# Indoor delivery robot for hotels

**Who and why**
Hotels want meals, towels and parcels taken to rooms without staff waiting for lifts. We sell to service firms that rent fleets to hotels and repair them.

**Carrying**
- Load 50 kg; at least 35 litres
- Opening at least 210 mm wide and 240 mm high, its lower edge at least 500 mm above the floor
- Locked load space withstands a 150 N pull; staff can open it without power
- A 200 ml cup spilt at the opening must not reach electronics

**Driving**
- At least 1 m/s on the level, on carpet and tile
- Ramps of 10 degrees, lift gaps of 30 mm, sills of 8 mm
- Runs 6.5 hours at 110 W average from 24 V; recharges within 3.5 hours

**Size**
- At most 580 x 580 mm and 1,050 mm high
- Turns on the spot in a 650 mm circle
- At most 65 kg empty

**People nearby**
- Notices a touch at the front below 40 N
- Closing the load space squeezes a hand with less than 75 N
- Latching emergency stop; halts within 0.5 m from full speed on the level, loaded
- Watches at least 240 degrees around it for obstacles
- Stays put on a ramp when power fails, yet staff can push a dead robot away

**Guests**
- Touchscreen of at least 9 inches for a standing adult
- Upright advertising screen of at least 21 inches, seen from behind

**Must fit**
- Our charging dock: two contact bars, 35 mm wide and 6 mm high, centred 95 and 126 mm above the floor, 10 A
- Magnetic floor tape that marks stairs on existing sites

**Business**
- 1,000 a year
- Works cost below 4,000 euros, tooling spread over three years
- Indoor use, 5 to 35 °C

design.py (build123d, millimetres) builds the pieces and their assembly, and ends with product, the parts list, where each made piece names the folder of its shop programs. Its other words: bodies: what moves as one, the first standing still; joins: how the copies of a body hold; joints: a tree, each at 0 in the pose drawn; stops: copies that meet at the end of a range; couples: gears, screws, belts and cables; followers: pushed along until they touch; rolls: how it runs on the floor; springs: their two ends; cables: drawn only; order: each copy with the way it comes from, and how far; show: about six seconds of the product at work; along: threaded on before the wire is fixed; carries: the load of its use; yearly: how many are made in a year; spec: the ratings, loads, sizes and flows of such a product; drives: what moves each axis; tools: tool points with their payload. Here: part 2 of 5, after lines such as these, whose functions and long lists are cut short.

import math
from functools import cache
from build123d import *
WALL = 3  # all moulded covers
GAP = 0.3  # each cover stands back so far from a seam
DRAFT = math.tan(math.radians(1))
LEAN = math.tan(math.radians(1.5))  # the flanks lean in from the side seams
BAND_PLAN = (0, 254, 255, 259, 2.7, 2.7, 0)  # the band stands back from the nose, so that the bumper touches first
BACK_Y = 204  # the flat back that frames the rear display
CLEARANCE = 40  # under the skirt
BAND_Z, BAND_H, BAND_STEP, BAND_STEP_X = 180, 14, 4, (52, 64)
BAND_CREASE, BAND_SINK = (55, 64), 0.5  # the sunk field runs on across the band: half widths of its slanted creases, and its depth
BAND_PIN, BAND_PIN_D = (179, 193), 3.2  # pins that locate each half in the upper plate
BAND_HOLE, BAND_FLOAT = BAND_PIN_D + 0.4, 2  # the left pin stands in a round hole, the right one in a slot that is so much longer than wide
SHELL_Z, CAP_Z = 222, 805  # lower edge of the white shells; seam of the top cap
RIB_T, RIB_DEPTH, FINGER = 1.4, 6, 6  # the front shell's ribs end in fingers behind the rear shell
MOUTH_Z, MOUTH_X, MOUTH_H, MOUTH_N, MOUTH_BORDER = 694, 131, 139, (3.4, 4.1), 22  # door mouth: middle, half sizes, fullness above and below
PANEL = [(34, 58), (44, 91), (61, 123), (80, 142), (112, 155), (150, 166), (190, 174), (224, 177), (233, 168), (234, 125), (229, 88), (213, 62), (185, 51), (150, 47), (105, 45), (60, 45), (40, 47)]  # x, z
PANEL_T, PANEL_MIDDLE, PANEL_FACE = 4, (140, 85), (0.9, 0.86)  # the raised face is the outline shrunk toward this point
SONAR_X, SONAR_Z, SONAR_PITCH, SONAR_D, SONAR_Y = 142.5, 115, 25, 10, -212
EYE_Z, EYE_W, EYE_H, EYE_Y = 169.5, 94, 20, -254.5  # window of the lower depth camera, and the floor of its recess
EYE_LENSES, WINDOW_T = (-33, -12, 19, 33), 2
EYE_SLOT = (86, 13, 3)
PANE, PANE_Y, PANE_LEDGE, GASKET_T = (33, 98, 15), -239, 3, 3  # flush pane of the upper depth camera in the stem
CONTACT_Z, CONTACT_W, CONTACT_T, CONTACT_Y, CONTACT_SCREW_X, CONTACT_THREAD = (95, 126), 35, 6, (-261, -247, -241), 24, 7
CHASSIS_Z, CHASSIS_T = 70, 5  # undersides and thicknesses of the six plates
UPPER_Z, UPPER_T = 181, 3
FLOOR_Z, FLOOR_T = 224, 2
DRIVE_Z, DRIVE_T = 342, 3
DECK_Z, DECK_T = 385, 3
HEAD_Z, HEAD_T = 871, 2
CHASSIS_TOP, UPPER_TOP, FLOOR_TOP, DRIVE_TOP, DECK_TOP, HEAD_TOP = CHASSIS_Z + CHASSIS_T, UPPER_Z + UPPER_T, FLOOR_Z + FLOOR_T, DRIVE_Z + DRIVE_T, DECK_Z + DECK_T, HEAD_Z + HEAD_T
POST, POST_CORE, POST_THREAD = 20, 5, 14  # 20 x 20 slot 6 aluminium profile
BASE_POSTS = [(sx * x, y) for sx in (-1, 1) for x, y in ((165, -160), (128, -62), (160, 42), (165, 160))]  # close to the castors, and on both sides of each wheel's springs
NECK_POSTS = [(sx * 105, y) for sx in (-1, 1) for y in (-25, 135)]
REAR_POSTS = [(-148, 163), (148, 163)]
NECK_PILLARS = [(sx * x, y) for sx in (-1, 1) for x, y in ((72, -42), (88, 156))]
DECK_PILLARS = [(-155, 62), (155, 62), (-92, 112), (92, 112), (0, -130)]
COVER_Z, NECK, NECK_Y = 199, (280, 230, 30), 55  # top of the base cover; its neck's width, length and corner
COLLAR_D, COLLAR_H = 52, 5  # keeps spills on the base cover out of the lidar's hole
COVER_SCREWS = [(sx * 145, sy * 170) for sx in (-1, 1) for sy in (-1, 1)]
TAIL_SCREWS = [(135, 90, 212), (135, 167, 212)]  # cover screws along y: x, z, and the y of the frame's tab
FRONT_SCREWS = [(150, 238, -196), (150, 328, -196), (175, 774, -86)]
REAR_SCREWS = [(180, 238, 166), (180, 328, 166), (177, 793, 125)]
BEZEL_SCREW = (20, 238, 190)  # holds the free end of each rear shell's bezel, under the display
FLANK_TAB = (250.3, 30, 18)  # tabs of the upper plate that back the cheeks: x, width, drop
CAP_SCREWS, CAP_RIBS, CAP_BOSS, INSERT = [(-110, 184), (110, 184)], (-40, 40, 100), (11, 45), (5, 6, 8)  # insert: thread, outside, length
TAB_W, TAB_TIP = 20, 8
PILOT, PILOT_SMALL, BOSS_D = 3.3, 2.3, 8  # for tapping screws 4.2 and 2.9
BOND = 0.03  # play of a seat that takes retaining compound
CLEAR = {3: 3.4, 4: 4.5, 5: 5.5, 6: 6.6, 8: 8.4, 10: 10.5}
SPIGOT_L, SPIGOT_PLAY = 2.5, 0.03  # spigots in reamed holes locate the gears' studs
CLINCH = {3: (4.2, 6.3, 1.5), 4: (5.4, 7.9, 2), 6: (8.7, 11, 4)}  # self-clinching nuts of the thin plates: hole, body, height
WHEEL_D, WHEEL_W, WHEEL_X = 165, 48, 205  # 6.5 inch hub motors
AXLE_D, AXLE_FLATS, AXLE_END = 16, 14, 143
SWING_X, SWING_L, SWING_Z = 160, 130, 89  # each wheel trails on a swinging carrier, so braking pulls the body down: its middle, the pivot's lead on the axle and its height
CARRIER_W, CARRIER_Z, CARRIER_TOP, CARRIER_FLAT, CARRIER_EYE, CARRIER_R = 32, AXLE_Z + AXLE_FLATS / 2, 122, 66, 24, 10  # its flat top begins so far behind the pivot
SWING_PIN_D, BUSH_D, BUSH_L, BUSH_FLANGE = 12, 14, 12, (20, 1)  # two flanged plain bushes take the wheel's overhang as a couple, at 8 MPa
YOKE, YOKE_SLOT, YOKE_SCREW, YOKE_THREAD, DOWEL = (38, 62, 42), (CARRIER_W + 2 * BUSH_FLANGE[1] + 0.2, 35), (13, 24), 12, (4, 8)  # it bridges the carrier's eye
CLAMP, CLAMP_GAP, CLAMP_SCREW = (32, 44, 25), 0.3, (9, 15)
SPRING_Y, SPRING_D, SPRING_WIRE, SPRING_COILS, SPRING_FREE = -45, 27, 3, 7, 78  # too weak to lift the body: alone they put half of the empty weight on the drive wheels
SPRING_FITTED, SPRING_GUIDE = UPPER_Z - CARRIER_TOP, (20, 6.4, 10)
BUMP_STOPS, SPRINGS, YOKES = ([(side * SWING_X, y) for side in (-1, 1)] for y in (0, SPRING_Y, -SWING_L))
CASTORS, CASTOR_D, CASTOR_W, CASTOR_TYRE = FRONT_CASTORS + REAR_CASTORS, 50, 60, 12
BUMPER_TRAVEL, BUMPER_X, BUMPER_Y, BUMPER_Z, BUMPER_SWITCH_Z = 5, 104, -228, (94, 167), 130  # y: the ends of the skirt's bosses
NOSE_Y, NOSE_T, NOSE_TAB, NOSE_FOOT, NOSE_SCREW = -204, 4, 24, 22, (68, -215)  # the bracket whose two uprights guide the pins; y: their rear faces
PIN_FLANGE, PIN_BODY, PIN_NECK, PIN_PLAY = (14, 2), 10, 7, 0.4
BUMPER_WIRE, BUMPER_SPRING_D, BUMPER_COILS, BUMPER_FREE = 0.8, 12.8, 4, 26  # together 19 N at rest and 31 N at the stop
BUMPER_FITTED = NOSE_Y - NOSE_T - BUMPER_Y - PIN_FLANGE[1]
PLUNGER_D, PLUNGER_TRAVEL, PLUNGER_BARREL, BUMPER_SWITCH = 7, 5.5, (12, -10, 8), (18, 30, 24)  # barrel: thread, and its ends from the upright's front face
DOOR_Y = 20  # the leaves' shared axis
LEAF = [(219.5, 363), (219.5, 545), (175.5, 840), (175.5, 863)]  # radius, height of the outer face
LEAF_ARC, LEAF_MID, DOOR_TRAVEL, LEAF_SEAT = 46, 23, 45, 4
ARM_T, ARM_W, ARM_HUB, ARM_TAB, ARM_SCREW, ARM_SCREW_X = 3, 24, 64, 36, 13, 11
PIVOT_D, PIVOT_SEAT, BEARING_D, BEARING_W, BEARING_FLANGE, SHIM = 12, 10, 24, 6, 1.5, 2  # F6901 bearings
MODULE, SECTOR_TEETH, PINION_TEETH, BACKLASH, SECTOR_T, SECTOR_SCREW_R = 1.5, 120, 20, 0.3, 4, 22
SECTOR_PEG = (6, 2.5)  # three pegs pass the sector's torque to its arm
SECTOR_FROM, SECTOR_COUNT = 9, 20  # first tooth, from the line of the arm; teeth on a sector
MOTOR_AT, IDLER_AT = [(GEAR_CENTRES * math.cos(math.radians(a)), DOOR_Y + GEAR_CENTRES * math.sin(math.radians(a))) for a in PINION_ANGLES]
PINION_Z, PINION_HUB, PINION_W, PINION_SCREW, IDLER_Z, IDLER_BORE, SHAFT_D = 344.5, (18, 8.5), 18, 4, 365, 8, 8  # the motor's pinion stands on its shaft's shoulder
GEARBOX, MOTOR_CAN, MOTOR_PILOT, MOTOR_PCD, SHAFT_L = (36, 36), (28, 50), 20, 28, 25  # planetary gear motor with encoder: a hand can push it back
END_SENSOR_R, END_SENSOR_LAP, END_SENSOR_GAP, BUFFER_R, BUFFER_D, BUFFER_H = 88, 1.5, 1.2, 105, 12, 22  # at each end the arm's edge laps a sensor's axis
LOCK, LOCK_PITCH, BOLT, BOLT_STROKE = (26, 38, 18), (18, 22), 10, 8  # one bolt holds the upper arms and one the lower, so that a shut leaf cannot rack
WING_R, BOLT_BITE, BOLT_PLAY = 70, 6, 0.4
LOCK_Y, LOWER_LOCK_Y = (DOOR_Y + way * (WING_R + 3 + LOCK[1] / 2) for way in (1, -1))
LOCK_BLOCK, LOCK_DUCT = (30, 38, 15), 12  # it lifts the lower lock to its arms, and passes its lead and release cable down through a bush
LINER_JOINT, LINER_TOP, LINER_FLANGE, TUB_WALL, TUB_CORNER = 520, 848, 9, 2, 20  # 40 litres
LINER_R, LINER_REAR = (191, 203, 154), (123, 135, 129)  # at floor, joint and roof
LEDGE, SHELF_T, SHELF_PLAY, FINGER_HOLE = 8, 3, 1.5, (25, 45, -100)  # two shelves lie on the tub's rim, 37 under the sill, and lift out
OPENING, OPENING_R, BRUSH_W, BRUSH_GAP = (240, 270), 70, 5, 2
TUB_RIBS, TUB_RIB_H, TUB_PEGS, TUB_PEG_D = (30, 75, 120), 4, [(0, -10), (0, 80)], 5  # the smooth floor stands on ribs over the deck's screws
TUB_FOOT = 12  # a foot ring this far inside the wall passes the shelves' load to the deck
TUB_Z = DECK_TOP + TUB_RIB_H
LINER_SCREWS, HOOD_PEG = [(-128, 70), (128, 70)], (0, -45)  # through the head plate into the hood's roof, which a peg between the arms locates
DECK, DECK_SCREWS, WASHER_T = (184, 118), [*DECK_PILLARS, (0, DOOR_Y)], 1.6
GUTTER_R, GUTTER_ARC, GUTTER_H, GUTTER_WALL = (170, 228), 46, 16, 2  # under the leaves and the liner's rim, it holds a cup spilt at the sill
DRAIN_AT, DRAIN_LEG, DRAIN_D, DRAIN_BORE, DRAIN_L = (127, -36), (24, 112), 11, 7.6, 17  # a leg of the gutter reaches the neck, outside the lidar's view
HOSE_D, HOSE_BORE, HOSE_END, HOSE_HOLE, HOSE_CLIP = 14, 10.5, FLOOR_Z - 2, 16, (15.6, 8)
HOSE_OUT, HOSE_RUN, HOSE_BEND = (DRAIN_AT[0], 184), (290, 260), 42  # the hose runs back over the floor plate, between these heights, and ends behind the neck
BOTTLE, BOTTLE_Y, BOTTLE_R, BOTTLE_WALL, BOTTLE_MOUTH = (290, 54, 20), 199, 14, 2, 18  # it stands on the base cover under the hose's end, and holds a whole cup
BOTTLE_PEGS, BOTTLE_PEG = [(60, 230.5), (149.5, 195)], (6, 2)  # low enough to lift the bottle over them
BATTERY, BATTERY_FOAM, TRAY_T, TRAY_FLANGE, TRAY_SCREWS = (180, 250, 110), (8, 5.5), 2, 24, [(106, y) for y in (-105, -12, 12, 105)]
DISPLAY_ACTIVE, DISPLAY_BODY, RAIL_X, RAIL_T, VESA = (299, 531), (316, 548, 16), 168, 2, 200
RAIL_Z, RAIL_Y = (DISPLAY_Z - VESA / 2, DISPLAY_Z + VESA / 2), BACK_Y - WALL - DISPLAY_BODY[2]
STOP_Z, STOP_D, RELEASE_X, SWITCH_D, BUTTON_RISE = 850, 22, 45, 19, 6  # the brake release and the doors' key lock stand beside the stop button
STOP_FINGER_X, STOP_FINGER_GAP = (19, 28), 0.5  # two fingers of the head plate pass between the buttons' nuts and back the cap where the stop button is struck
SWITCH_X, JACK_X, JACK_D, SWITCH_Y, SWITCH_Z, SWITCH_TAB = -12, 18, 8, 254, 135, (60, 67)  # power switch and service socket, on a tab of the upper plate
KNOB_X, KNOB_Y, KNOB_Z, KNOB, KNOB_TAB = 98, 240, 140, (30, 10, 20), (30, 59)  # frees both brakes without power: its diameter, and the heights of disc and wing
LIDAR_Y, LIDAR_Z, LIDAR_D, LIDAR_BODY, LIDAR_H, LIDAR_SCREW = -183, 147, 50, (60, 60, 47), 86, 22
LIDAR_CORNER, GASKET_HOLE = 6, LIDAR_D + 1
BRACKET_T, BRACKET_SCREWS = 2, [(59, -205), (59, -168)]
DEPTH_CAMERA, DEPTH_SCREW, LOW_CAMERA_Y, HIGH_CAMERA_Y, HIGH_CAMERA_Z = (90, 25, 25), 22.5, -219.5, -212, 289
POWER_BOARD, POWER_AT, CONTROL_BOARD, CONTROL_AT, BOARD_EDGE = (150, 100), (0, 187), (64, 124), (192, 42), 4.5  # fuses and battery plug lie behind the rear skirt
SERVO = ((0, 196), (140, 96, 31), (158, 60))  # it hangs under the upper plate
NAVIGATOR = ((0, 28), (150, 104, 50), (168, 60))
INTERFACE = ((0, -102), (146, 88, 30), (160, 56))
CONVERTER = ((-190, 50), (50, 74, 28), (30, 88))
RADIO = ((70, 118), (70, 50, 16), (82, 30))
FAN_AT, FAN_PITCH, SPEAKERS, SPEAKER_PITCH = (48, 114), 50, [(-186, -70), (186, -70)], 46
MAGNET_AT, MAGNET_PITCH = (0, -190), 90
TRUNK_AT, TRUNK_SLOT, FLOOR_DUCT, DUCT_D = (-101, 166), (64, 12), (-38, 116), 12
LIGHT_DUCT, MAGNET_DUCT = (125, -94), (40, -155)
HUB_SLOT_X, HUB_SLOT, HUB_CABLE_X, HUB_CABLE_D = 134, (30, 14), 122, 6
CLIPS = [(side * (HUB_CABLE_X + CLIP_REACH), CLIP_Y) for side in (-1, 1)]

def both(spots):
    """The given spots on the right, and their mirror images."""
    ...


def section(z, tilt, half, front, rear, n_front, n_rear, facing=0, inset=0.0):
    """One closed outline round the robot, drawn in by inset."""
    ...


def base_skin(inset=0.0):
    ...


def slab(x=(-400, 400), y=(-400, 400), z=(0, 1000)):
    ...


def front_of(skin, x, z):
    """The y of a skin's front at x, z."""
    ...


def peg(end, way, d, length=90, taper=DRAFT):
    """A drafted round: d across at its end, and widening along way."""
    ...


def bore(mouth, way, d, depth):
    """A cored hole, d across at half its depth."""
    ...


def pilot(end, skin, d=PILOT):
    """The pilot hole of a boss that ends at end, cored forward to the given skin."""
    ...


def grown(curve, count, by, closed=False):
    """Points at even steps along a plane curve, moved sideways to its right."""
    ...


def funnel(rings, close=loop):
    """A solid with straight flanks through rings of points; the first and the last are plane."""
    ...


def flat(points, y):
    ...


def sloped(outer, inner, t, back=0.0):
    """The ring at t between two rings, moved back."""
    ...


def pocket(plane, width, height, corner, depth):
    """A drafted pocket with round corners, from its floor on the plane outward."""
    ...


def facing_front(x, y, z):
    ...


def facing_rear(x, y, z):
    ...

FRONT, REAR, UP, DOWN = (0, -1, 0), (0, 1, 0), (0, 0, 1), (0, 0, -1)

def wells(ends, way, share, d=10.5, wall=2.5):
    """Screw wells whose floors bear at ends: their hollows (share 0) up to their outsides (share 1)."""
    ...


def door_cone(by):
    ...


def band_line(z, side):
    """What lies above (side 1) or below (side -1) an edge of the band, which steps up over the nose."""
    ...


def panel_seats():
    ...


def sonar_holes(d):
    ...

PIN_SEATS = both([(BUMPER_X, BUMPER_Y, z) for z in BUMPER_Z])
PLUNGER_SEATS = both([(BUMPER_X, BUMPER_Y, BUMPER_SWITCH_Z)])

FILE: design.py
@cache
def make_corner_panel_right():
    outline = grown(Edge.make_spline(PANEL, periodic=True), 56, 0, closed=True)
    shrunk = lambda t: [tuple(m + (v - m) * (1 - t * (1 - f)) for v, m, f in zip(p, PANEL_MIDDLE, PANEL_FACE)) for p in outline]
    foot = [Vector(x, front_of(base_skin(-1.1), x, z), z) for x, z in outline]
    crest = [Vector(x, front_of(base_skin(-PANEL_T), x, z), z) for x, z in shrunk(1)]
    with BuildPart() as panel:
        add(base_skin(-PANEL_T) & funnel([flat(shrunk(2), -330), sloped(foot, crest, 1.6), foot, flat(shrunk(-0.3), -60)]))
        add(base_skin(-0.1).cut(*[peg(end, FRONT, BOSS_D) for end in panel_seats()]), mode=Mode.SUBTRACT)
        add(sonar_holes(SONAR_D + 0.8)[2:], mode=Mode.SUBTRACT)
        add([pilot(end, base_skin(2 - PANEL_T)) for end in panel_seats()], mode=Mode.SUBTRACT)
    return panel.part


def make_corner_panel_left():
    return mirror(make_corner_panel_right(), Plane.YZ)


def base_ring(rows, ruled=True):
    """A body on the plan of the band through rows of (height, inset)."""
    return Solid.make_loft([section(z, *BAND_PLAN, inset=inset) for z, inset in rows], ruled=ruled)


BAND_PARTING = UPPER_TOP + WALL / 2


def band_field(low, high):
    """The sunk middle of the front band, between two slanted creases."""
    near, far = BAND_CREASE
    with BuildPart() as field:
        with BuildSketch(Plane.XZ.offset(230)):
            right = [(near, low + 1), (near + 0.2, BAND_PARTING + 0.5), (far + 0.7, BAND_Z + BAND_H + BAND_STEP + 1)]
            Polygon(*right, *[(-x, z) for x, z in right[::-1]], align=None)
        extrude(amount=40)
    return field.part - band_face(low, high, BAND_SINK)


def band_face(low, high, inset=0.0):
    return base_ring([(low, inset - 0.5), (BAND_PARTING, inset - 1), (high, inset - 0.2)])


def band(way):
    """Half of the red band: a rim with a flange that the base cover holds down."""
    low, high = BAND_Z - 5, BAND_Z + BAND_H + BAND_STEP + 5
    with BuildPart() as half:
        add(band_face(low, high) & slab(y=sorted((way * GAP, way * 300)), z=(BAND_Z, BAND_Z + BAND_H + BAND_STEP * (way < 0))))
        if way < 0:
            add([band_line(BAND_Z, -1), band_line(BAND_Z + BAND_H, 1)], mode=Mode.SUBTRACT)
            add(band_field(low, high), mode=Mode.SUBTRACT)
        add([base_ring([(low, 2), (UPPER_TOP + 0.02, 2.3)]), base_ring([(UPPER_TOP + WALL, 2.3), (high, 1.9)])], mode=Mode.SUBTRACT)
        add(base_ring([(low, 18), (high, 18)]), mode=Mode.SUBTRACT)
        add([peg((x, way * y, UPPER_Z + 0.2), UP, BAND_PIN_D, 4) for x, y in both([BAND_PIN])])
    return half.part


def make_front_band():
    return band(-1)


def make_rear_band():
    return band(1)


COVER_FOOT = UPPER_TOP + WALL


def cover_form(share):
    inset = WALL * share
    rim = [(COVER_FOOT - 20 * share, 2.6 + inset - share / 2), (COVER_Z - 5 - inset / 3, 3 + inset), (COVER_Z - 1.5 - inset * 0.8, 6 + inset * 0.6), (COVER_Z - inset, 12 + inset / 4)]
    neck = pocket(Plane((0, NECK_Y, FLOOR_Z - GAP + 30 * share), x_dir=(1, 0, 0), z_dir=DOWN), NECK[0] - 2 * inset - share, NECK[1] - 2 * inset - share, NECK[2] - inset, 32 + 30 * share)
    return base_ring(rim).fuse(neck).cut(*wells([(x, y, UPPER_TOP) for x, y in COVER_SCREWS], UP, share))


def make_base_cover():
    """The floor of the lidar's slot, with the neck that hides the posts."""
    with BuildPart() as cover:
        add(cover_form(0))
        add([peg((x, y, UPPER_TOP), UP, 15.5, 5) for x, y in COVER_SCREWS])
        add([peg((x, y, UPPER_TOP + 2.5), UP, 10.5) for x, y in COVER_SCREWS], mode=Mode.SUBTRACT)
        add(peg((0, LIDAR_Y, COVER_Z + COLLAR_H), DOWN, COLLAR_D + 4.5, COLLAR_H + 1))
        add([peg((x, y, COVER_Z + BOTTLE_PEG[1]), DOWN, BOTTLE_PEG[0], BOTTLE_PEG[1] + 1) for x, y in both(BOTTLE_PEGS)])
        add(cover_form(1), mode=Mode.SUBTRACT)
        add(peg((0, LIDAR_Y, COVER_Z - WALL - 1), UP, COLLAR_D, 15), mode=Mode.SUBTRACT)
        with BuildSketch(Plane.XY.offset(UPPER_Z)):
            with Locations(*COVER_SCREWS):
                Circle(CLEAR[4] / 2)
        extrude(amount=30, mode=Mode.SUBTRACT)
    return cover.part


def make_lidar_gasket():
    """Squeezed between the lidar's body and the base cover."""
    with BuildPart() as gasket:
        with BuildSketch():
            RectangleRounded(*LIDAR_BODY[:2], LIDAR_CORNER)
            Circle(GASKET_HOLE / 2, mode=Mode.SUBTRACT)
        extrude(amount=GASKET_T)
    return gasket.part


def make_camera_window():
    """A bezel, open so that the bumper's travel leaves the lenses their view."""
    with BuildPart() as window:
        with BuildSketch():
            RectangleRounded(EYE_W - 0.6, EYE_H - 0.6, 5.7)
            RectangleRounded(*EYE_SLOT, mode=Mode.SUBTRACT)
        extrude(amount=WINDOW_T)
    return window.part


def make_charging_contact():
    nose, seat, back = CONTACT_Y
    with BuildPart() as contact:
        with BuildSketch() as plan:
            Polygon(*[(-CONTACT_W / 2, nose), (CONTACT_W / 2, nose), (CONTACT_W / 2, seat), (CONTACT_SCREW_X + 5, seat), (CONTACT_SCREW_X + 5, back), (-CONTACT_SCREW_X - 5, back), (-CONTACT_SCREW_X - 5, seat), (-CONTACT_W / 2, seat)], align=None)
            fillet(plan.vertices().group_by(Axis.Y)[0], 2)
        extrude(amount=CONTACT_T)
        with Locations(facing_rear(0, back, CONTACT_T / 2)):
            with GridLocations(2 * CONTACT_SCREW_X, 0, 2, 1):
                Hole(1.6)
            Hole(1.5, CONTACT_THREAD)  # M3 for the lead's ring terminal
            Hole(1.25, CONTACT_THREAD + 1.8)
    return contact.part


# ================================================================ compartment
def liner_body(rows):
    """A body round the doors' axis through rows of (height, radius in front, depth behind)."""
    return Solid.make_loft([section(z, 0, r, r, rear, 2, 3).translate((0, DOOR_Y, 0)) for z, r, rear in rows], ruled=True)


def cupped(z_end, z_rim, end, rim, corner, inset):
    """Rows of a cup: closed at z_end with a round corner, and open at z_rim."""
    way = math.copysign(1, z_rim - z_end)
    rows = []
    for turn in (0, 18, 36, 54, 72, 90):
        z = z_end + way * (corner - (corner - inset) * math.cos(math.radians(turn)))
        back = corner - (corner - inset) * math.sin(math.radians(turn))
        rows.append((z, *(a + (b - a) * (z - z_end) / (z_rim - z_end) - back for a, b in zip(end, rim))))
    return rows + [(z_rim, *(b - inset for b in rim))]


def tub_body(inset):
    return liner_body(cupped(TUB_Z, LINER_JOINT, (LINER_R[0], LINER_REAR[0]), (LINER_R[1] - LEDGE, LINER_REAR[1] - LEDGE), TUB_CORNER, inset))


def liner_flange(low, high):
    return liner_body([(z, LINER_R[1] + LINER_FLANGE, LINER_REAR[1] + LINER_FLANGE) for z in (low, high)])


def tub_foot(side):
    """The body within the foot ring's outer (1) or inner (-1) face."""
    rows = [(DECK_TOP + rise, TUB_FOOT - side * ((RIB_T - 0.2) / 2 + rise * DRAFT)) for rise in (0, TUB_RIB_H + TUB_CORNER / 2)]
    return liner_body([(z, LINER_R[0] - less, LINER_REAR[0] - less) for z, less in rows])


def make_liner_tub():
    floor = liner_body([(z, LINER_R[0] - TUB_CORNER - less, LINER_REAR[0] - TUB_CORNER - less) for z, less in ((DECK_TOP, 3), (TUB_Z + 1, 2))])
    blades = [funnel([[(x + u * t / 2, y, z) for u, y in ((-1, -200), (1, -200), (1, 200), (-1, 200))] for z, t in ((DECK_TOP, RIB_T - 0.2), (TUB_Z + 1, RIB_T))], Wire.make_polygon) for x, in both([(x,) for x in TUB_RIBS])]
    with BuildPart() as tub:
        add([tub_body(0), liner_flange(LINER_JOINT - TUB_WALL, LINER_JOINT)])
        add(tub_foot(1) - tub_foot(-1))
        add(tub_body(TUB_WALL), mode=Mode.SUBTRACT)
        add([blade & floor for blade in blades])
        add([peg((x, y, DECK_Z), UP, TUB_PEG_D, TUB_Z + 1 - DECK_Z) for x, y in TUB_PEGS])
    return tub.part


def hood_body(inset):
    return liner_body(cupped(LINER_TOP, LINER_JOINT, (LINER_R[2], LINER_REAR[2]), (LINER_R[1], LINER_REAR[1]), 12, inset))


def hood_opening(by):
    return pocket(facing_front(0, -30, MOUTH_Z), OPENING[0] - 1.5 + 2 * by, OPENING[1] - 2.5 + 2 * by, OPENING_R + by, 200)


def make_liner_hood():
    with BuildPart() as hood:
        add([hood_body(0), liner_flange(LINER_JOINT, LINER_JOINT + WALL)])
        add(hood_body(WALL), mode=Mode.SUBTRACT)
        add(hood_opening(0), mode=Mode.SUBTRACT)
        add([peg((x, y, HEAD_Z), DOWN, BOSS_D, HEAD_Z - LINER_TOP + 1) for x, y in LINER_SCREWS])
        add(peg((*HOOD_PEG, HEAD_TOP), DOWN, TUB_PEG_D, HEAD_TOP - LINER_TOP + 1))
        add([bore((x, y, HEAD_Z), DOWN, PILOT, HEAD_Z - LINER_TOP) for x, y in LINER_SCREWS], mode=Mode.SUBTRACT)
    return hood.part


def make_shelf():
    """The right half; turned over, it is the left one."""
    radius, rear = LINER_R[1] - WALL - SHELF_PLAY, LINER_REAR[1] - WALL - SHELF_PLAY
    with BuildPart() as shelf:
        with BuildSketch() as plan:
            add(plan_outline(radius, radius, rear, 2, 3))
            with Locations((SHELF_PLAY / 2, 0)):
                Rectangle(radius + 1, 3 * radius, align=(Align.MIN, Align.CENTER), mode=Mode.INTERSECT)
            fillet(plan.vertices().group_by(Axis.X)[0], 3)
            with Locations(FINGER_HOLE[1:]):
                Circle(FINGER_HOLE[0] / 2, mode=Mode.SUBTRACT)
        extrude(amount=SHELF_T)
    return shelf.part


def about_doors(radius, angle):
    """A spot at a radius from the doors' axis, at an angle to the right of straight ahead."""
    return radius * math.sin(math.radians(angle)), DOOR_Y - radius * math.cos(math.radians(angle))


def gutter_body(inset):
    with BuildPart() as body:
        with BuildSketch(Plane.XY.offset(DRIVE_TOP + GUTTER_H)):
            with Locations((0, DOOR_Y)):
                Circle(GUTTER_R[1] - inset)
                Circle(GUTTER_R[0] + inset, mode=Mode.SUBTRACT)
            half = GUTTER_ARC - math.degrees(inset / GUTTER_R[0])
            Polygon((0, DOOR_Y), about_doors(400, -half), about_doors(400, half), align=None, mode=Mode.INTERSECT)
        extrude(amount=GUTTER_H - inset, dir=DOWN, taper=2)
        width, length = DRAIN_LEG
        with BuildSketch(Plane.XY.offset(DRIVE_TOP + GUTTER_H)):
            with Locations((DRAIN_AT[0], DRAIN_AT[1] + (width - length) / 2)):
                SlotOverall(length - 2 * inset, width - 2 * inset, rotation=90)
        extrude(amount=GUTTER_H - inset, dir=DOWN, taper=2)
    return body.part


def make_sill_gutter():
    mouth = (*DRAIN_AT, DRIVE_TOP - DRAIN_L)
    with BuildPart() as gutter:
        add([gutter_body(0), peg(mouth, UP, DRAIN_D - DRAIN_L * DRAFT, DRAIN_L + 1, DRAFT / 2)])
        add([gutter_body(GUTTER_WALL), peg(mouth, UP, DRAIN_BORE, DRAIN_L + GUTTER_H, DRAFT / 2)], mode=Mode.SUBTRACT)
    return gutter.part


def make_drain_hose():
    """From the gutter's spout it runs back over the floor plate, and ends over the bottle."""
    corners = [Vector(*spot, z) for spot, z in ((DRAIN_AT, DRIVE_Z), (DRAIN_AT, HOSE_RUN[0]), (HOSE_OUT, HOSE_RUN[1]), (HOSE_OUT, HOSE_END))]
    run, start = [], corners[0]
    for before, corner, after in zip(corners, corners[1:], corners[2:]):
        inward, onward = (corner - before).normalized(), (after - corner).normalized()
        half = math.radians(inward.get_angle(onward)) / 2
        reach = HOSE_BEND * math.tan(half)
        near, far = corner - inward * reach, corner + onward * reach
        middle = corner + (onward - inward).normalized() * (HOSE_BEND / math.cos(half) - HOSE_BEND)
        run += [Edge.make_line(start, near), Edge.make_three_point_arc(near, middle, far)]
        start = far
    run.append(Edge.make_line(start, corners[-1]))
    with BuildPart() as hose:
        with BuildSketch(Plane(corners[0], z_dir=DOWN)):
            Circle(HOSE_D / 2)
            Circle(HOSE_BORE / 2, mode=Mode.SUBTRACT)
        sweep(path=Wire(run))
    return hose.part


def make_spill_bottle():
    """The bottle's lower part, open until its lid is bonded on."""
    (width, length, height), t = BOTTLE, BOTTLE_WALL
    with BuildPart() as bottle:
        add(pocket(Plane((0, BOTTLE_Y, COVER_Z)), width, length, BOTTLE_R, height - t))
        add(pocket(Plane((0, BOTTLE_Y, COVER_Z + t)), width - 2 * t, length - 2 * t, BOTTLE_R - t, height), mode=Mode.SUBTRACT)
    return bottle.part


def make_bottle_lid():
    """Its mouth lies under the hose's end, and is wide enough to let the air out."""
    width, length, height = BOTTLE
    with BuildPart() as lid:
        with BuildSketch(Plane((0, BOTTLE_Y, COVER_Z + height - BOTTLE_WALL))):
            RectangleRounded(width, length, BOTTLE_R)
            with Locations((HOSE_OUT[0], HOSE_OUT[1] - BOTTLE_Y)):
                Circle(BOTTLE_MOUTH / 2, mode=Mode.SUBTRACT)
        extrude(amount=BOTTLE_WALL)
    return lid.part


def make_door_brush():
    """It rings the opening, and keeps fingers and small things out of the leaves' way."""
    with BuildPart() as brush:
        add(hood_opening(1 + BRUSH_W) & door_cone(-WALL - BRUSH_GAP))
        add([hood_opening(1), hood_body(0)], mode=Mode.SUBTRACT)
    return brush.part


# ================================================================ plates, all
def plan_outline(half, front, rear, n_front=2.7, n_rear=2.7):
    """A plate's outline inside the skin, in sixteen arcs."""
    points = []
    for k in range(33):
        c, s = math.cos(k * math.pi / 16), math.sin(k * math.pi / 16)
        depth, n = (rear, n_rear) if s > 0 else (front, n_front)
        r = (abs(c) ** n + abs(s) ** n) ** (-1 / n)
        points.append((round(r * c * (half - LEAN * abs(depth * r * s)), 1), round(depth * r * s, 1)))
    return Face(Wire([Edge.make_three_point_arc(*points[k : k + 3]) for k in range(0, 32, 2)]))


def tab(root, out, rise, t, outline):
    """A tab bent square from a plate of thickness t, inner radius t. root lies on its outer face, level with the outside of the bend;
    outline is (across, height) from one end of the bend round to the other. Gives the tab, and the notch that frees it."""
    face = Plane(root, x_dir=Vector(rise).cross(Vector(out)), z_dir=out)
    left, right = outline[0][0], outline[-1][0]
    with BuildPart() as bent:
        with BuildSketch(face) as leg:
            Polygon(*[(left, 2 * t), *outline, (right, 2 * t)][::-1], align=None)
            fillet(leg.vertices().group_by(Axis.Y)[-1], 3)
        extrude(amount=-t)
        with BuildSketch(Plane(face.from_local_coords((left, 2 * t, -2 * t)), x_dir=out, z_dir=-face.x_dir)):
            Circle(2 * t)
            Circle(t, mode=Mode.SUBTRACT)
            Rectangle(3 * t, 3 * t, align=(Align.MIN, Align.MAX), mode=Mode.INTERSECT)
        extrude(amount=left - right)
    return bent.part, Solid.make_box(right - left + 2 * t, t + 2, 120, Plane(face.location * Pos(left - t, -1, -2 * t)))


def screw_tab(x, z, y, low, t):
    """The tab of a plate that reaches a cover's screw."""
    up = z > low
    root = low if up else low + t
    height = abs(z - root) + TAB_TIP
    return tab((x, y, root), REAR if y > 0 else FRONT, UP if up else DOWN, t, [(-TAB_W / 2, height), (TAB_W / 2, height)])

def with_tabs(plate, tabs, screws=(), rear_d=CLINCH[4][0]):
    """A plate with its tabs; a rear cover's screw finds its thread in the tab, a front cover's passes through it."""
    with BuildPart() as bent:
        add(plate)
        add([notch for _, notch in tabs], mode=Mode.SUBTRACT)
        add([leg for leg, _ in tabs])
        for x, z, y in screws:
            with Locations((facing_rear if y > 0 else facing_front)(x, y, z)):
                Hole((rear_d if y > 0 else CLEAR[4]) / 2, 6)
    return bent.part


def grid(at, pitch):
    return [(at[0] + sx * pitch[0] / 2, at[1] + sy * pitch[1] / 2) for sx in (-1, 1) for sy in (-1, 1)]


def feet(unit):
    return grid(unit[0], unit[2])


def board_holes(size, at=(0, 0)):
    return grid(at, (size[0] - 2 * BOARD_EDGE, size[1] - 2 * BOARD_EDGE))


def skirt_screws(level):
    return both([TAIL_SCREWS[level]])


def shell_screws(level):
    return both([FRONT_SCREWS[level], REAR_SCREWS[level]])


YOKE_HOLES = [spot for at in YOKES for spot in grid(at, (2 * YOKE_SCREW[1], 2 * YOKE_SCREW[0]))]
YOKE_DOWELS = [(x + side * YOKE_SCREW[1], y) for x, y in YOKES for side in (-1, 1)]
MAGNET_SCREWS = both([(MAGNET_PITCH / 2, MAGNET_AT[1])])
TRAY_X = BATTERY[0] / 2 + 0.5
NOSE_HOLES = both([NOSE_SCREW])
CHASSIS_DUCTS = [*both([LIGHT_DUCT]), MAGNET_DUCT]


def make_chassis_plate():
    with BuildPart() as plate:
        with BuildSketch(Plane.XY.offset(CHASSIS_Z)):
            add(plan_outline(244, 246, 249))
            RectangleRounded(BATTERY[0] + 3, BATTERY[1] + 12, 3, mode=Mode.SUBTRACT)  # the battery drops out with its tray
            with Locations(*both([(WHEEL_X + 25, 0)])):
                RectangleRounded(WHEEL_W + 56, WHEEL_D + 12, 6, mode=Mode.SUBTRACT)
            with Locations(*both([(SWING_X + 12, -7)])):  # the carrier's tail and its clamp swing down through here
                RectangleRounded(CLAMP[0] + 32, CLAMP[1] + 22, 4, mode=Mode.SUBTRACT)
            with Locations(*both([(HUB_SLOT_X, 0)])):  # room for the motor cables
                SlotOverall(*HUB_SLOT, mode=Mode.SUBTRACT)
            for d, spots in ((CLEAR[10], CASTORS), (CLEAR[5], YOKE_HOLES), (CLEAR[6], BASE_POSTS), (CLEAR[4], MAGNET_SCREWS + NOSE_HOLES), (5, both(TRAY_SCREWS)), (4, CLIPS), (3, board_holes(POWER_BOARD, POWER_AT)), (DUCT_D, CHASSIS_DUCTS), (DOWEL[0] + BOND, YOKE_DOWELS)):
                with Locations(*spots):
                    Circle(d / 2, mode=Mode.SUBTRACT)
        extrude(amount=CHASSIS_T)
    return with_tabs(plate.part, [screw_tab(*screw, CHASSIS_Z, CHASSIS_T) for screw in skirt_screws(0)], skirt_screws(0), 4)


def make_nose_bracket():
    """Its foot is screwed to the chassis plate, and the upper plate backs the tops of its uprights."""
    uprights = [tab((x, NOSE_Y, CHASSIS_TOP), REAR, UP, NOSE_T, both([(NOSE_TAB / 2, UPPER_TOP - GAP - CHASSIS_TOP)])) for x in (-BUMPER_X, BUMPER_X)]
    with BuildPart() as foot:
        with BuildSketch(Plane.XY.offset(CHASSIS_TOP)):
            with Locations((0, NOSE_Y)):
                Rectangle(2 * BUMPER_X + NOSE_TAB, NOSE_FOOT, align=(Align.CENTER, Align.MAX))
            with Locations(*NOSE_HOLES):
                Circle(2, mode=Mode.SUBTRACT)  # M4
        extrude(amount=NOSE_T)
    with BuildPart() as bracket:
        add(with_tabs(foot.part, uprights))
        for d, seats in ((PIN_NECK + PIN_PLAY, PIN_SEATS), (PLUNGER_BARREL[0] + 0.2, PLUNGER_SEATS)):
            with Locations(*[facing_rear(x, NOSE_Y, z) for x, _, z in seats]):
                Hole(d / 2, NOSE_T)
    return bracket.part


def make_upper_plate():
    flank, width, drop = FLANK_TAB
    left_pins, right_pins = ([(side * BAND_PIN[0], way * BAND_PIN[1]) for way in (-1, 1)] for side in (-1, 1))
    tabs = [tab((side * flank, 0, UPPER_TOP), (side, 0, 0), DOWN, UPPER_T, both([(width / 2, drop)])) for side in (-1, 1)]
    tabs.append(tab((0, SWITCH_Y, UPPER_TOP), REAR, DOWN, UPPER_T, both([(SWITCH_TAB[0] / 2, SWITCH_TAB[1])])))
    tabs.append(tab((KNOB_X, KNOB_Y, UPPER_TOP), REAR, DOWN, UPPER_T, both([(KNOB_TAB[0] / 2, KNOB_TAB[1])])))
    with BuildPart() as plate:
        with BuildSketch(Plane.XY.offset(UPPER_Z)):
            add(plan_outline(249, 250, 254))
            with Locations((0, LIDAR_Y - 20)):
                RectangleRounded(LIDAR_BODY[0] + 4, LIDAR_BODY[1] + 44, 2, mode=Mode.SUBTRACT)
            with Locations((0, LOW_CAMERA_Y - 23)):  # room for the camera, and for the bumper's nose
                RectangleRounded(2 * BAND_STEP_X[1] + 8, 50, 3, mode=Mode.SUBTRACT)
            with Locations(*both([(BUMPER_X, NOSE_Y + 0.2)])):
                Rectangle(NOSE_TAB + 1, 60, align=(Align.CENTER, Align.MAX), mode=Mode.SUBTRACT)
            with Locations((0, FLOOR_DUCT[1] - 4)):
                RectangleRounded(150, 60, 12, mode=Mode.SUBTRACT)
            with Locations((0, -100)):
                RectangleRounded(200, 60, 20, mode=Mode.SUBTRACT)
            with Locations(*both([(WHEEL_X + 3, 0)])):
                RectangleRounded(44, 170, 20, mode=Mode.SUBTRACT)
            with Locations(*right_pins):
                SlotOverall(BAND_HOLE + BAND_FLOAT, BAND_HOLE, mode=Mode.SUBTRACT)
            for d, spots in ((CLEAR[6], BASE_POSTS + NECK_POSTS), (CLINCH[6][0], NECK_PILLARS + BUMP_STOPS + SPRINGS), (CLINCH[4][0], COVER_SCREWS + both(BRACKET_SCREWS) + feet(SERVO)), (BAND_HOLE, left_pins)):
                with Locations(*spots):
                    Circle(d / 2, mode=Mode.SUBTRACT)
        extrude(amount=UPPER_T)
    with BuildPart() as drilled:
        add(with_tabs(plate.part, tabs + [screw_tab(*screw, UPPER_Z, UPPER_T) for screw in skirt_screws(1)], skirt_screws(1)))
        for spot, d in (((SWITCH_X, SWITCH_Y, SWITCH_Z), SWITCH_D), ((JACK_X, SWITCH_Y, SWITCH_Z), JACK_D), ((KNOB_X, KNOB_Y, KNOB_Z), SWITCH_D)):
            with Locations(facing_rear(*spot)):
                Hole(d / 2 + 0.1, UPPER_T)
    return drilled.part


SPEAKER_SCREWS = [spot for at in SPEAKERS for spot in grid(at, (SPEAKER_PITCH,) * 2)]
FLOOR_NUTS = {3: board_holes(CONTROL_BOARD, CONTROL_AT) + SPEAKER_SCREWS, 4: feet(NAVIGATOR) + feet(INTERFACE) + feet(CONVERTER) + grid(FAN_AT, (FAN_PITCH,) * 2)}


def make_floor_plate():
    """The electronics tray, which is also the roof of the lidar's slot."""
    with BuildPart() as plate:
        with BuildSketch(Plane.XY.offset(FLOOR_Z)):
            add(plan_outline(234, 235, 236, 2.7, 2.85))
            with Locations((0, BACK_Y - 6)):
                Rectangle(500, 100, align=(Align.CENTER, Align.MIN), mode=Mode.SUBTRACT)
            with Locations(FLOOR_DUCT):
                RectangleRounded(66, 52, 10, mode=Mode.SUBTRACT)
            for count, radius in ((6, 8), (12, 16)):  # the speakers sound into the slot
                with Locations(*SPEAKERS), PolarLocations(radius, count):
                    Circle(2.5 + 0.1, mode=Mode.SUBTRACT)
            for d, spots in ((POST + 8, NECK_POSTS), (LIDAR_D + 4, [(0, LIDAR_Y)]), (HOSE_HOLE, [HOSE_OUT]), (54, [FAN_AT]), (CLEAR[6], NECK_PILLARS), *((CLINCH[d][0], spots) for d, spots in FLOOR_NUTS.items())):
                with Locations(*spots):
                    Circle(d / 2, mode=Mode.SUBTRACT)
        extrude(amount=FLOOR_T)
    covers = shell_screws(0) + both([BEZEL_SCREW])
    return with_tabs(plate.part, [screw_tab(*screw, FLOOR_Z, FLOOR_T) for screw in covers], covers)


SENSOR_OFF = math.degrees(math.asin((ARM_W / 2 - END_SENSOR_LAP) / END_SENSOR_R))
END_SENSORS = [about_doors(END_SENSOR_R, -angle) for angle in (LEAF_MID - SENSOR_OFF, LEAF_MID + DOOR_TRAVEL + SENSOR_OFF)]
BUFFER_OFF = math.degrees(math.asin((ARM_W + BUFFER_D) / 2 / BUFFER_R))
BUFFERS = [about_doors(BUFFER_R, -angle) for angle in (LEAF_MID - BUFFER_OFF, LEAF_MID + DOOR_TRAVEL + BUFFER_OFF)]
MOTOR_SCREWS = [tuple(spot.position)[:2] for spot in PolarLocations(MOTOR_PCD / 2, 4, 45).local_locations]
MOTOR_HOLES = [(MOTOR_AT[0] + x, MOTOR_AT[1] + y) for x, y in MOTOR_SCREWS]
LOWER_LOCK_HOLES = grid((0, LOWER_LOCK_Y), LOCK_PITCH)
HIGH_CAMERA_SCREWS = [(0, HIGH_CAMERA_Z + dz, HIGH_CAMERA_Y) for dz in (-DEPTH_SCREW, DEPTH_SCREW)]


def make_drive_plate():
    with BuildPart() as plate:
        with BuildSketch(Plane.XY.offset(DRIVE_Z)):
            add(plan_outline(232, 232, 234, 2.65, 3))
            with Locations((0, RAIL_Y - 8)):
                Rectangle(500, 100, align=(Align.CENTER, Align.MIN), mode=Mode.SUBTRACT)
            with Locations(*both([(180, -50)])):
                RectangleRounded(50, 120, 20, mode=Mode.SUBTRACT)
            with Locations(TRUNK_AT):
                SlotOverall(*TRUNK_SLOT, mode=Mode.SUBTRACT)
            seats = (PIVOT_SEAT, [(0, DOOR_Y)]), (IDLER_BORE, [IDLER_AT]), (MOTOR_PILOT, [MOTOR_AT])  # reamed in one jig, they set the gears' centres
            for d, spots in ((CLEAR[6], NECK_POSTS + REAR_POSTS), (CLINCH[6][0], DECK_PILLARS), (CLEAR[8], END_SENSORS), (DRAIN_D + 0.5, [DRAIN_AT]), (LOCK_DUCT + 0.5, [(0, LOWER_LOCK_Y)]), (CLINCH[4][0], BUFFERS), (CLEAR[3], MOTOR_HOLES + LOWER_LOCK_HOLES), *seats):
                with Locations(*spots):
                    Circle(d / 2, mode=Mode.SUBTRACT)
        extrude(amount=DRIVE_T)
    drop = DRIVE_TOP - HIGH_CAMERA_Z + DEPTH_SCREW + TAB_TIP
    camera = tab((0, HIGH_CAMERA_Y, DRIVE_TOP), FRONT, DOWN, DRIVE_T, [(-12, drop), (12, drop)])
    with BuildPart() as drilled:
        add(with_tabs(plate.part, [camera, *(screw_tab(*screw, DRIVE_Z, DRIVE_T) for screw in shell_screws(1))], shell_screws(1)))
        with Locations(*[facing_front(x, y, z) for x, z, y in HIGH_CAMERA_SCREWS]):
            Hole(CLEAR[3] / 2, 5)
    return drilled.part


def make_deck_plate():
    with BuildPart() as plate:
        with BuildSketch(Plane((0, DOOR_Y, DECK_Z))):
            add(plan_outline(DECK[0], *DECK, 2, 3))
            for d, spots in ((CLEAR[6], DECK_SCREWS), (TUB_PEG_D + 0.5, TUB_PEGS), (12, [IDLER_AT])):
                with Locations(*[(x, y - DOOR_Y) for x, y in spots]):
                    Circle(d / 2, mode=Mode.SUBTRACT)
        extrude(amount=DECK_T)
    return plate.part


def make_head_plate():
    front, rear = FRONT_SCREWS[2], REAR_SCREWS[2]
    far, near = (HEAD_TOP - z + TAB_TIP for _, z, _ in (front, rear))
    (inner, outer), tip = STOP_FINGER_X, BACK_Y - WALL - (HEAD_TOP - CAP_Z) * DRAFT - STOP_FINGER_GAP
    legs = [(front, FRONT, [(147, 28), (154, 68), (161, far), (182, far), (182, far - 16), (168, far - 28), (166, 28), (160, 8)]), (rear, REAR, [(156, 40), (168, near), (186, near), (180, 40), (171, 8)])]
    tabs = []
    for (_, _, y), out, shape in legs:  # long tabs that follow the cap's flank down to the shells
        for side in (-1, 1):
            turn = side * out[1]
            tabs.append(tab((0, y, HEAD_TOP), out, DOWN, HEAD_T, [(turn * x, h) for x, h in shape][::turn]))
    with BuildPart() as plate:
        with BuildSketch(Plane.XY.offset(HEAD_Z)):
            right = [(160, front[2] + 4), (160, 60), (171, 90), (171, rear[2] - 4), (154, rear[2] - 4), (154, 150), (158, 154), (158, 170), (152, 176), (126, 176), (118, 192), (102, 192), (94, 176), (62, 176), (62, 164)]
            right += [(outer, right[-1][1]), (outer, tip), (inner, tip), (inner, right[-1][1])]
            Polygon(*right, *[(-x, y) for x, y in right[::-1]], align=None)
            with Locations(*both([(75, 20)])):
                RectangleRounded(80, 90, 15, mode=Mode.SUBTRACT)
            with Locations(TRUNK_AT):
                SlotOverall(*TRUNK_SLOT, mode=Mode.SUBTRACT)
            for d, spots in ((CLEAR[6], REAR_POSTS + [(0, DOOR_Y)]), (CLEAR[5], CAP_SCREWS), (CLEAR[4], LINER_SCREWS), (TUB_PEG_D + 0.5, [HOOD_PEG]), (CLINCH[4][0], feet(RADIO)), (CLEAR[3], grid((0, LOCK_Y), LOCK_PITCH))):
                with Locations(*spots):
                    Circle(d / 2, mode=Mode.SUBTRACT)
        extrude(amount=HEAD_T)
    return with_tabs(plate.part, tabs, shell_screws(2))


def hat(inside, height, flange, t, length):
    """A hat section along y that stands on z = 0 with its floor, and has its flanges' undersides at height."""
    with BuildPart() as channel:
        with BuildSketch(Plane.XZ) as profile:
            right = [(inside + t, 0), (inside + t, height), (inside + flange, height), (inside + flange, height + t), (inside, height + t), (inside, t)]
            Polygon(*right, *[(-x, z) for x, z in right[::-1]], align=None)
            for radius, corners in ((2 * t, (right[0], right[4])), (t, (right[1], right[5]))):
                fillet([v for v in profile.vertices() if any(math.dist((abs(v.X), v.Y), c) < 0.01 for c in corners)], radius)
        extrude(amount=length / 2, both=True)
    return channel.part


def make_battery_tray():
    """It is screwed under the chassis plate, and lifts the battery against the strap's pad."""
    lip = BATTERY[1] / 2 + 0.5 + TRAY_T
    with BuildPart() as tray:
        add(hat(TRAY_X, CHASSIS_Z - CLEARANCE - TRAY_T, TRAY_FLANGE, TRAY_T, 2 * (lip - 2 * TRAY_T)))
        add([tab((0, way * lip, 0), (0, way, 0), UP, TRAY_T, [(-60, 22), (60, 22)])[0] for way in (-1, 1)])
        with Locations(*[(x, y, CHASSIS_Z - CLEARANCE) for x, y in both(TRAY_SCREWS)]):
            Hole(CLEAR[5] / 2, TRAY_T)
    return tray.part


BATTERY_Z = CLEARANCE + TRAY_T
STRAP_TOP = BATTERY_Z + BATTERY[2] + BATTERY_FOAM[1] + TRAY_T


def make_battery_strap():
    height = STRAP_TOP - CHASSIS_TOP - TRAY_T
    with BuildPart() as strap:
        add(hat(TRAY_X, height, TRAY_FLANGE, TRAY_T, 44))
        with Locations(*[(x, y, height + TRAY_T) for x, y in both(TRAY_SCREWS[1:3])]):
            Hole(CLEAR[5] / 2, TRAY_T)
    return strap.part


BRACKET_Y = LOW_CAMERA_Y + 2 * BRACKET_T + 32


def make_lidar_bracket():
    t, height = BRACKET_T, UPPER_Z - LIDAR_Z
    eye = EYE_Z - LIDAR_Z + t
    with BuildPart() as bracket:
        add(hat(LIDAR_BODY[0] / 2 + 16, height, 22, t, 64))
        add(tab((0, LOW_CAMERA_Y - BRACKET_Y, 0), FRONT, UP, t, [(-29, eye + 7), (29, eye + 7)])[0])
        with Locations(*[(x, y - BRACKET_Y, height + t) for x, y in both(BRACKET_SCREWS)]):
            Hole(CLEAR[4] / 2, t)
        with Locations(*[(x, LIDAR_Y - BRACKET_Y, t) for x in (-LIDAR_SCREW, LIDAR_SCREW)]):
            Hole(CLEAR[3] / 2, t)
        with Locations(*[facing_front(x, LOW_CAMERA_Y - BRACKET_Y, eye) for x in (-DEPTH_SCREW, DEPTH_SCREW)]):
            Hole(CLEAR[3] / 2, t)
    return bracket.part


def make_display_rail():
    with BuildPart() as rail:
        with BuildSketch():
            RectangleRounded(2 * RAIL_X + 16, 30, 4)
            with GridLocations(2 * RAIL_X, 0, 2, 1):
                Circle(CLEAR[4] / 2, mode=Mode.SUBTRACT)
            with GridLocations(VESA, 0, 2, 1):  # VESA 200 x 200, M4
                Circle(CLEAR[4] / 2, mode=Mode.SUBTRACT)
        extrude(amount=RAIL_T)
    return rail.part


def post_profile():
    side = [(10, -9), (10, -3.1), (8.2, -3.1), (8.2, -5.5), (6.8, -5.5), (4.2, -2.9), (4.2, 2.9), (6.8, 5.5), (8.2, 5.5), (8.2, 3.1), (10, 3.1), (10, 9)]
    return [p for turn in (lambda x, y: (x, y), lambda x, y: (-y, x), lambda x, y: (-x, -y), lambda x, y: (y, -x)) for p in (turn(*q) for q in side)]


def post(length):
    with BuildPart() as profile:
        with BuildSketch():
            Polygon(*post_profile(), align=None)
            Circle(POST_CORE / 2, mode=Mode.SUBTRACT)
        extrude(amount=length)
        with Locations((0, 0, 0), (0, 0, length)):
            Hole(3, POST_THREAD)  # M6
    return profile.part


def make_base_post():
    return post(UPPER_Z - CHASSIS_TOP)


def make_neck_post():
    return post(DRIVE_Z - UPPER_TOP)


def make_rear_post():
    return post(HEAD_Z - DRIVE_TOP)


# ================================================================ suspension and bumper guides
LEAD_IN = 0.5


def spindle(steps, thread, depth=None):
    """A turned piece of steps (diameter, length) along z, tapped from both ends to depth, or with its hole right through."""
    length = sum(h for _, h in steps)
    with BuildPart() as shaft:
        z = 0
        for d, h in steps:
            with Locations((0, 0, z)):
                Cylinder(d / 2, h, align=(Align.CENTER, Align.CENTER, Align.MIN))
            z += h
        ends = shaft.edges().filter_by(GeomType.CIRCLE).group_by(Axis.Z)
        chamfer(ends[0] + ends[-1], LEAD_IN)
        with Locations((0, 0, 0), (0, 0, length)):
            Hole(thread / 2, depth or length)
            if depth:
                Hole((thread - PITCH[thread]) / 2, depth + 3)
    return shaft.part


PITCH = {3: 0.5, 4: 0.7, 5: 0.8, 6: 1, 8: 1, 10: 1.5}
spigot = lambda seat: (seat - SPIGOT_PLAY, SPIGOT_L)
SWING_PIN = ([(SWING_PIN_D, YOKE[1])], 6, 12)


def make_swing_pin():
    return spindle(*SWING_PIN)


CLAMP_HOLES = grid((0, 0), (2 * CLAMP_SCREW[0], 2 * CLAMP_SCREW[1]))
CLAMP_R, CARRIER_THREAD, CLAMP_SLOT = 4, 13, (AXLE_D + 0.2, AXLE_FLATS - CLAMP_GAP)
CARRIER_L = SWING_L + CLAMP[1] / 2
CARRIER_TAPS = [((x, SWING_L + y, CARRIER_Z - SWING_Z), UP, 5) for x, y in CLAMP_HOLES] + [((0, SWING_L + SPRING_Y, CARRIER_TOP - SWING_Z), DOWN, 6)]


def carrier_side():
    """The carrier from the side: its eye at the origin, and its tail toward x."""
    low, high, eye = CARRIER_Z - SWING_Z, CARRIER_TOP - SWING_Z, CARRIER_EYE / 2
    slope = math.atan2(high, CARRIER_FLAT) - math.asin(eye / math.hypot(high, CARRIER_FLAT))
    with BuildSketch() as side:
        Circle(eye)
        Polygon((0, low), (CARRIER_L, low), (CARRIER_L, high), (CARRIER_FLAT, high), (-eye * math.sin(slope), eye * math.cos(slope)), align=None)
        fillet([v for v in side.vertices() if abs(v.Y - low) < 0.01 and 0 < v.X < CARRIER_EYE], CARRIER_R)
        fillet(side.vertices().group_by(Axis.X)[-1], 2)
    return side.sketch


def tapped_holes(taps, depth):
    """Blind threads of (mouth, way in, diameter), each with its core hole three pitches deeper."""
    return [Solid.make_cylinder(d / 2, length, Plane(at, z_dir=way)) for at, way, size in taps for d, length in ((size, depth), (size - PITCH[size], depth + 3 * PITCH[size]))]


def make_wheel_carrier():
    """About its pivot. Its tail bears on the axle's flat and under the bump buffer."""
    side = Plane.YZ * carrier_side()
    with BuildPart() as carrier:
        extrude(side, CARRIER_W / 2, both=True)
        with Locations(Plane.YZ):
            Hole(BUSH_D / 2)
        chamfer(carrier.edges().filter_by(GeomType.CIRCLE).filter_by(lambda e: abs(e.radius - BUSH_D / 2) < 0.01).group_by(lambda e: abs(e.arc_center.X))[-1], LEAD_IN)
        add(tapped_holes(CARRIER_TAPS, CARRIER_THREAD), mode=Mode.SUBTRACT)
    return carrier.part


YOKE_TAPS = grid((0, 0), (2 * YOKE_SCREW[0], 2 * YOKE_SCREW[1]))
YOKE_BORE_Z, DOWEL_DEPTH, DOWEL_DRILL = YOKE[2] - (SWING_Z - CHASSIS_TOP), DOWEL[1] / 2 + 0.5, DOWEL[0] - 0.2


def make_swing_yoke():
    """Upside down. Both cheeks are reamed in line for the pin, and two dowels set the wheel straight."""
    with BuildPart() as yoke:
        with BuildSketch():
            RectangleRounded(*YOKE[:2], CLAMP_R)
        extrude(amount=YOKE[2])
        with Locations((0, 0, YOKE[2])):
            Box(YOKE[0], YOKE_SLOT[0], 2 * YOKE_SLOT[1], mode=Mode.SUBTRACT)
            with GridLocations(0, 2 * YOKE_SCREW[1], 1, 2):
                Hole((DOWEL[0] + BOND) / 2, DOWEL_DEPTH)
                Hole(DOWEL_DRILL / 2, DOWEL_DEPTH + 1)
        with Locations(facing_front(0, 0, YOKE_BORE_Z)):
            Hole((SWING_PIN_D + SPIGOT_PLAY) / 2)
        add(tapped_holes([((x, y, YOKE[2]), DOWN, 5) for x, y in YOKE_TAPS], YOKE_THREAD), mode=Mode.SUBTRACT)
    return yoke.part


def make_axle_clamp():
    """Its slot is a little shallower than the axle is across its flats, so the screws squeeze the axle."""
    with BuildPart() as clamp:
        with BuildSketch():
            RectangleRounded(*CLAMP[:2], CLAMP_R)
            with Locations(*CLAMP_HOLES):
                Circle(CLEAR[5] / 2, mode=Mode.SUBTRACT)
        extrude(amount=CLAMP[2])
        with Locations((0, 0, CLAMP[2])):
            Box(CLAMP[0], CLAMP_SLOT[0], 2 * CLAMP_SLOT[1], mode=Mode.SUBTRACT)
    return clamp.part


def sleeve(outside, inside, length):
    with BuildPart() as tube:
        with BuildSketch():
            Circle(outside / 2)
            Circle(inside / 2, mode=Mode.SUBTRACT)
        extrude(amount=length)
    return tube.part


def make_suspension_spring():
    return sleeve(SPRING_D, SPRING_D - 2 * SPRING_WIRE, SPRING_FITTED)


BUMPER_PIN = [PIN_FLANGE, (PIN_BODY, BUMPER_FITTED - BUMPER_TRAVEL), (PIN_NECK, BUMPER_TRAVEL + NOSE_T)]


def make_bumper_pin():
    """Its neck slides in the nose bracket, and its shoulder ends the bumper's travel."""
    return spindle(BUMPER_PIN, CLEAR[4])


def make_bumper_spring():
    return sleeve(BUMPER_SPRING_D, BUMPER_SPRING_D - 2 * BUMPER_WIRE, BUMPER_FITTED)


# ================================================================ door drive
def lock_wings():
    """The lock's bolt rides on a wing's rim while the leaf is open, and drops in beside its edge when the leaf is shut."""
    edge = BOLT / 2 + BOLT_PLAY
    with BuildSketch() as wings:
        corners = [Vector(edge, y).rotate(Axis.Z, -LEAF_MID) for y in (edge, 2 * WING_R)]
        right = [(corners[0].X, 0), (2 * WING_R, 0), tuple(corners[1])[:2], tuple(corners[0])[:2]]
        Polygon(*right, align=None)
        Polygon(*[(-x, y) for x, y in right[::-1]], align=None)
        Circle(WING_R, mode=Mode.INTERSECT)
    return wings.sketch


def door_arm(reach, rise, sector):
    """An arm along -y from its bearing, with a tab for the leaf and the lock's wings; a lower one has its gear sector behind, and so its wings in front."""
    wings = lock_wings().rotate(Axis.Z, 180 * sector)
    with BuildPart() as arm:
        with BuildSketch() as plan:
            Circle(ARM_HUB / 2 if sector else BEARING_D / 2 + 8)
            neck = [(ARM_W / 2, 0), (ARM_W / 2, 45 - reach), (ARM_TAB / 2, 25 - reach), (ARM_TAB / 2, 2 * ARM_T - reach)]
            Polygon(*neck[::-1], *[(-x, y) for x, y in neck], align=None)
            add(wings)
            if sector:
                with PolarLocations(SECTOR_SCREW_R, 3, 90):
                    Circle(1.5, mode=Mode.SUBTRACT)  # M3
                with PolarLocations(SECTOR_SCREW_R, 3, 30):
                    Circle(SECTOR_PEG[0] / 2 + 0.15, mode=Mode.SUBTRACT)
            Circle((BEARING_D + BOND) / 2, mode=Mode.SUBTRACT)
        extrude(amount=ARM_T)
        root = 0 if rise == UP else ARM_T
        add(tab((0, -reach, root), FRONT, rise, ARM_T, [(-ARM_TAB / 2, ARM_SCREW + 6), (ARM_TAB / 2, ARM_SCREW + 6)])[0])
        with Locations(*[facing_front(x, -reach, root + rise[2] * ARM_SCREW) for x in (-ARM_SCREW_X, ARM_SCREW_X)]):
            Hole(CLINCH[4][0] / 2, ARM_T)
    return arm.part


def make_lower_arm():
    return door_arm(LEAF[0][0] - LEAF_SEAT, UP, True)


def make_upper_arm():
    return door_arm(LEAF[-1][0] - LEAF_SEAT, DOWN, False)


def tooth_edges(teeth, angles):
    """Involute teeth at the given angles, joined along the root circle."""
    pitch = MODULE * teeth / 2
    base, root, tip = pitch * math.cos(math.radians(20)), pitch - 1.25 * MODULE, pitch + MODULE
    involute = lambda r: math.tan(math.acos(min(base / r, 1))) - math.acos(min(base / r, 1))
    half = lambda r: (math.pi * MODULE / 2 - BACKLASH / 2) / (2 * pitch) + involute(pitch) - involute(r)
    at = lambda r, a: (r * math.cos(a), r * math.sin(a))
    start, edges = max(base, root), []
    for angle in map(math.radians, angles):
        gap = angle + math.pi / teeth
        foot = half(start) + (0.25 / root if start > root else 0)
        for way in (-1, 1):
            edges.append(Edge.make_three_point_arc(*(at(r, angle + way * half(r)) for r in (start, pitch, tip))))
            if start > root:
                edges.append(Edge.make_line(at(root, angle + way * foot), at(start, angle + way * half(start))))
        edges.append(Edge.make_three_point_arc(at(tip, angle - half(tip)), at(tip, angle), at(tip, angle + half(tip))))
        edges.append(Edge.make_three_point_arc(at(root, angle + foot), at(root, gap), at(root, 2 * gap - angle - foot)))
    return edges

SECTOR_ANGLES = [90 - SECTOR_FROM - k * 360 / SECTOR_TEETH for k in reversed(range(SECTOR_COUNT))]
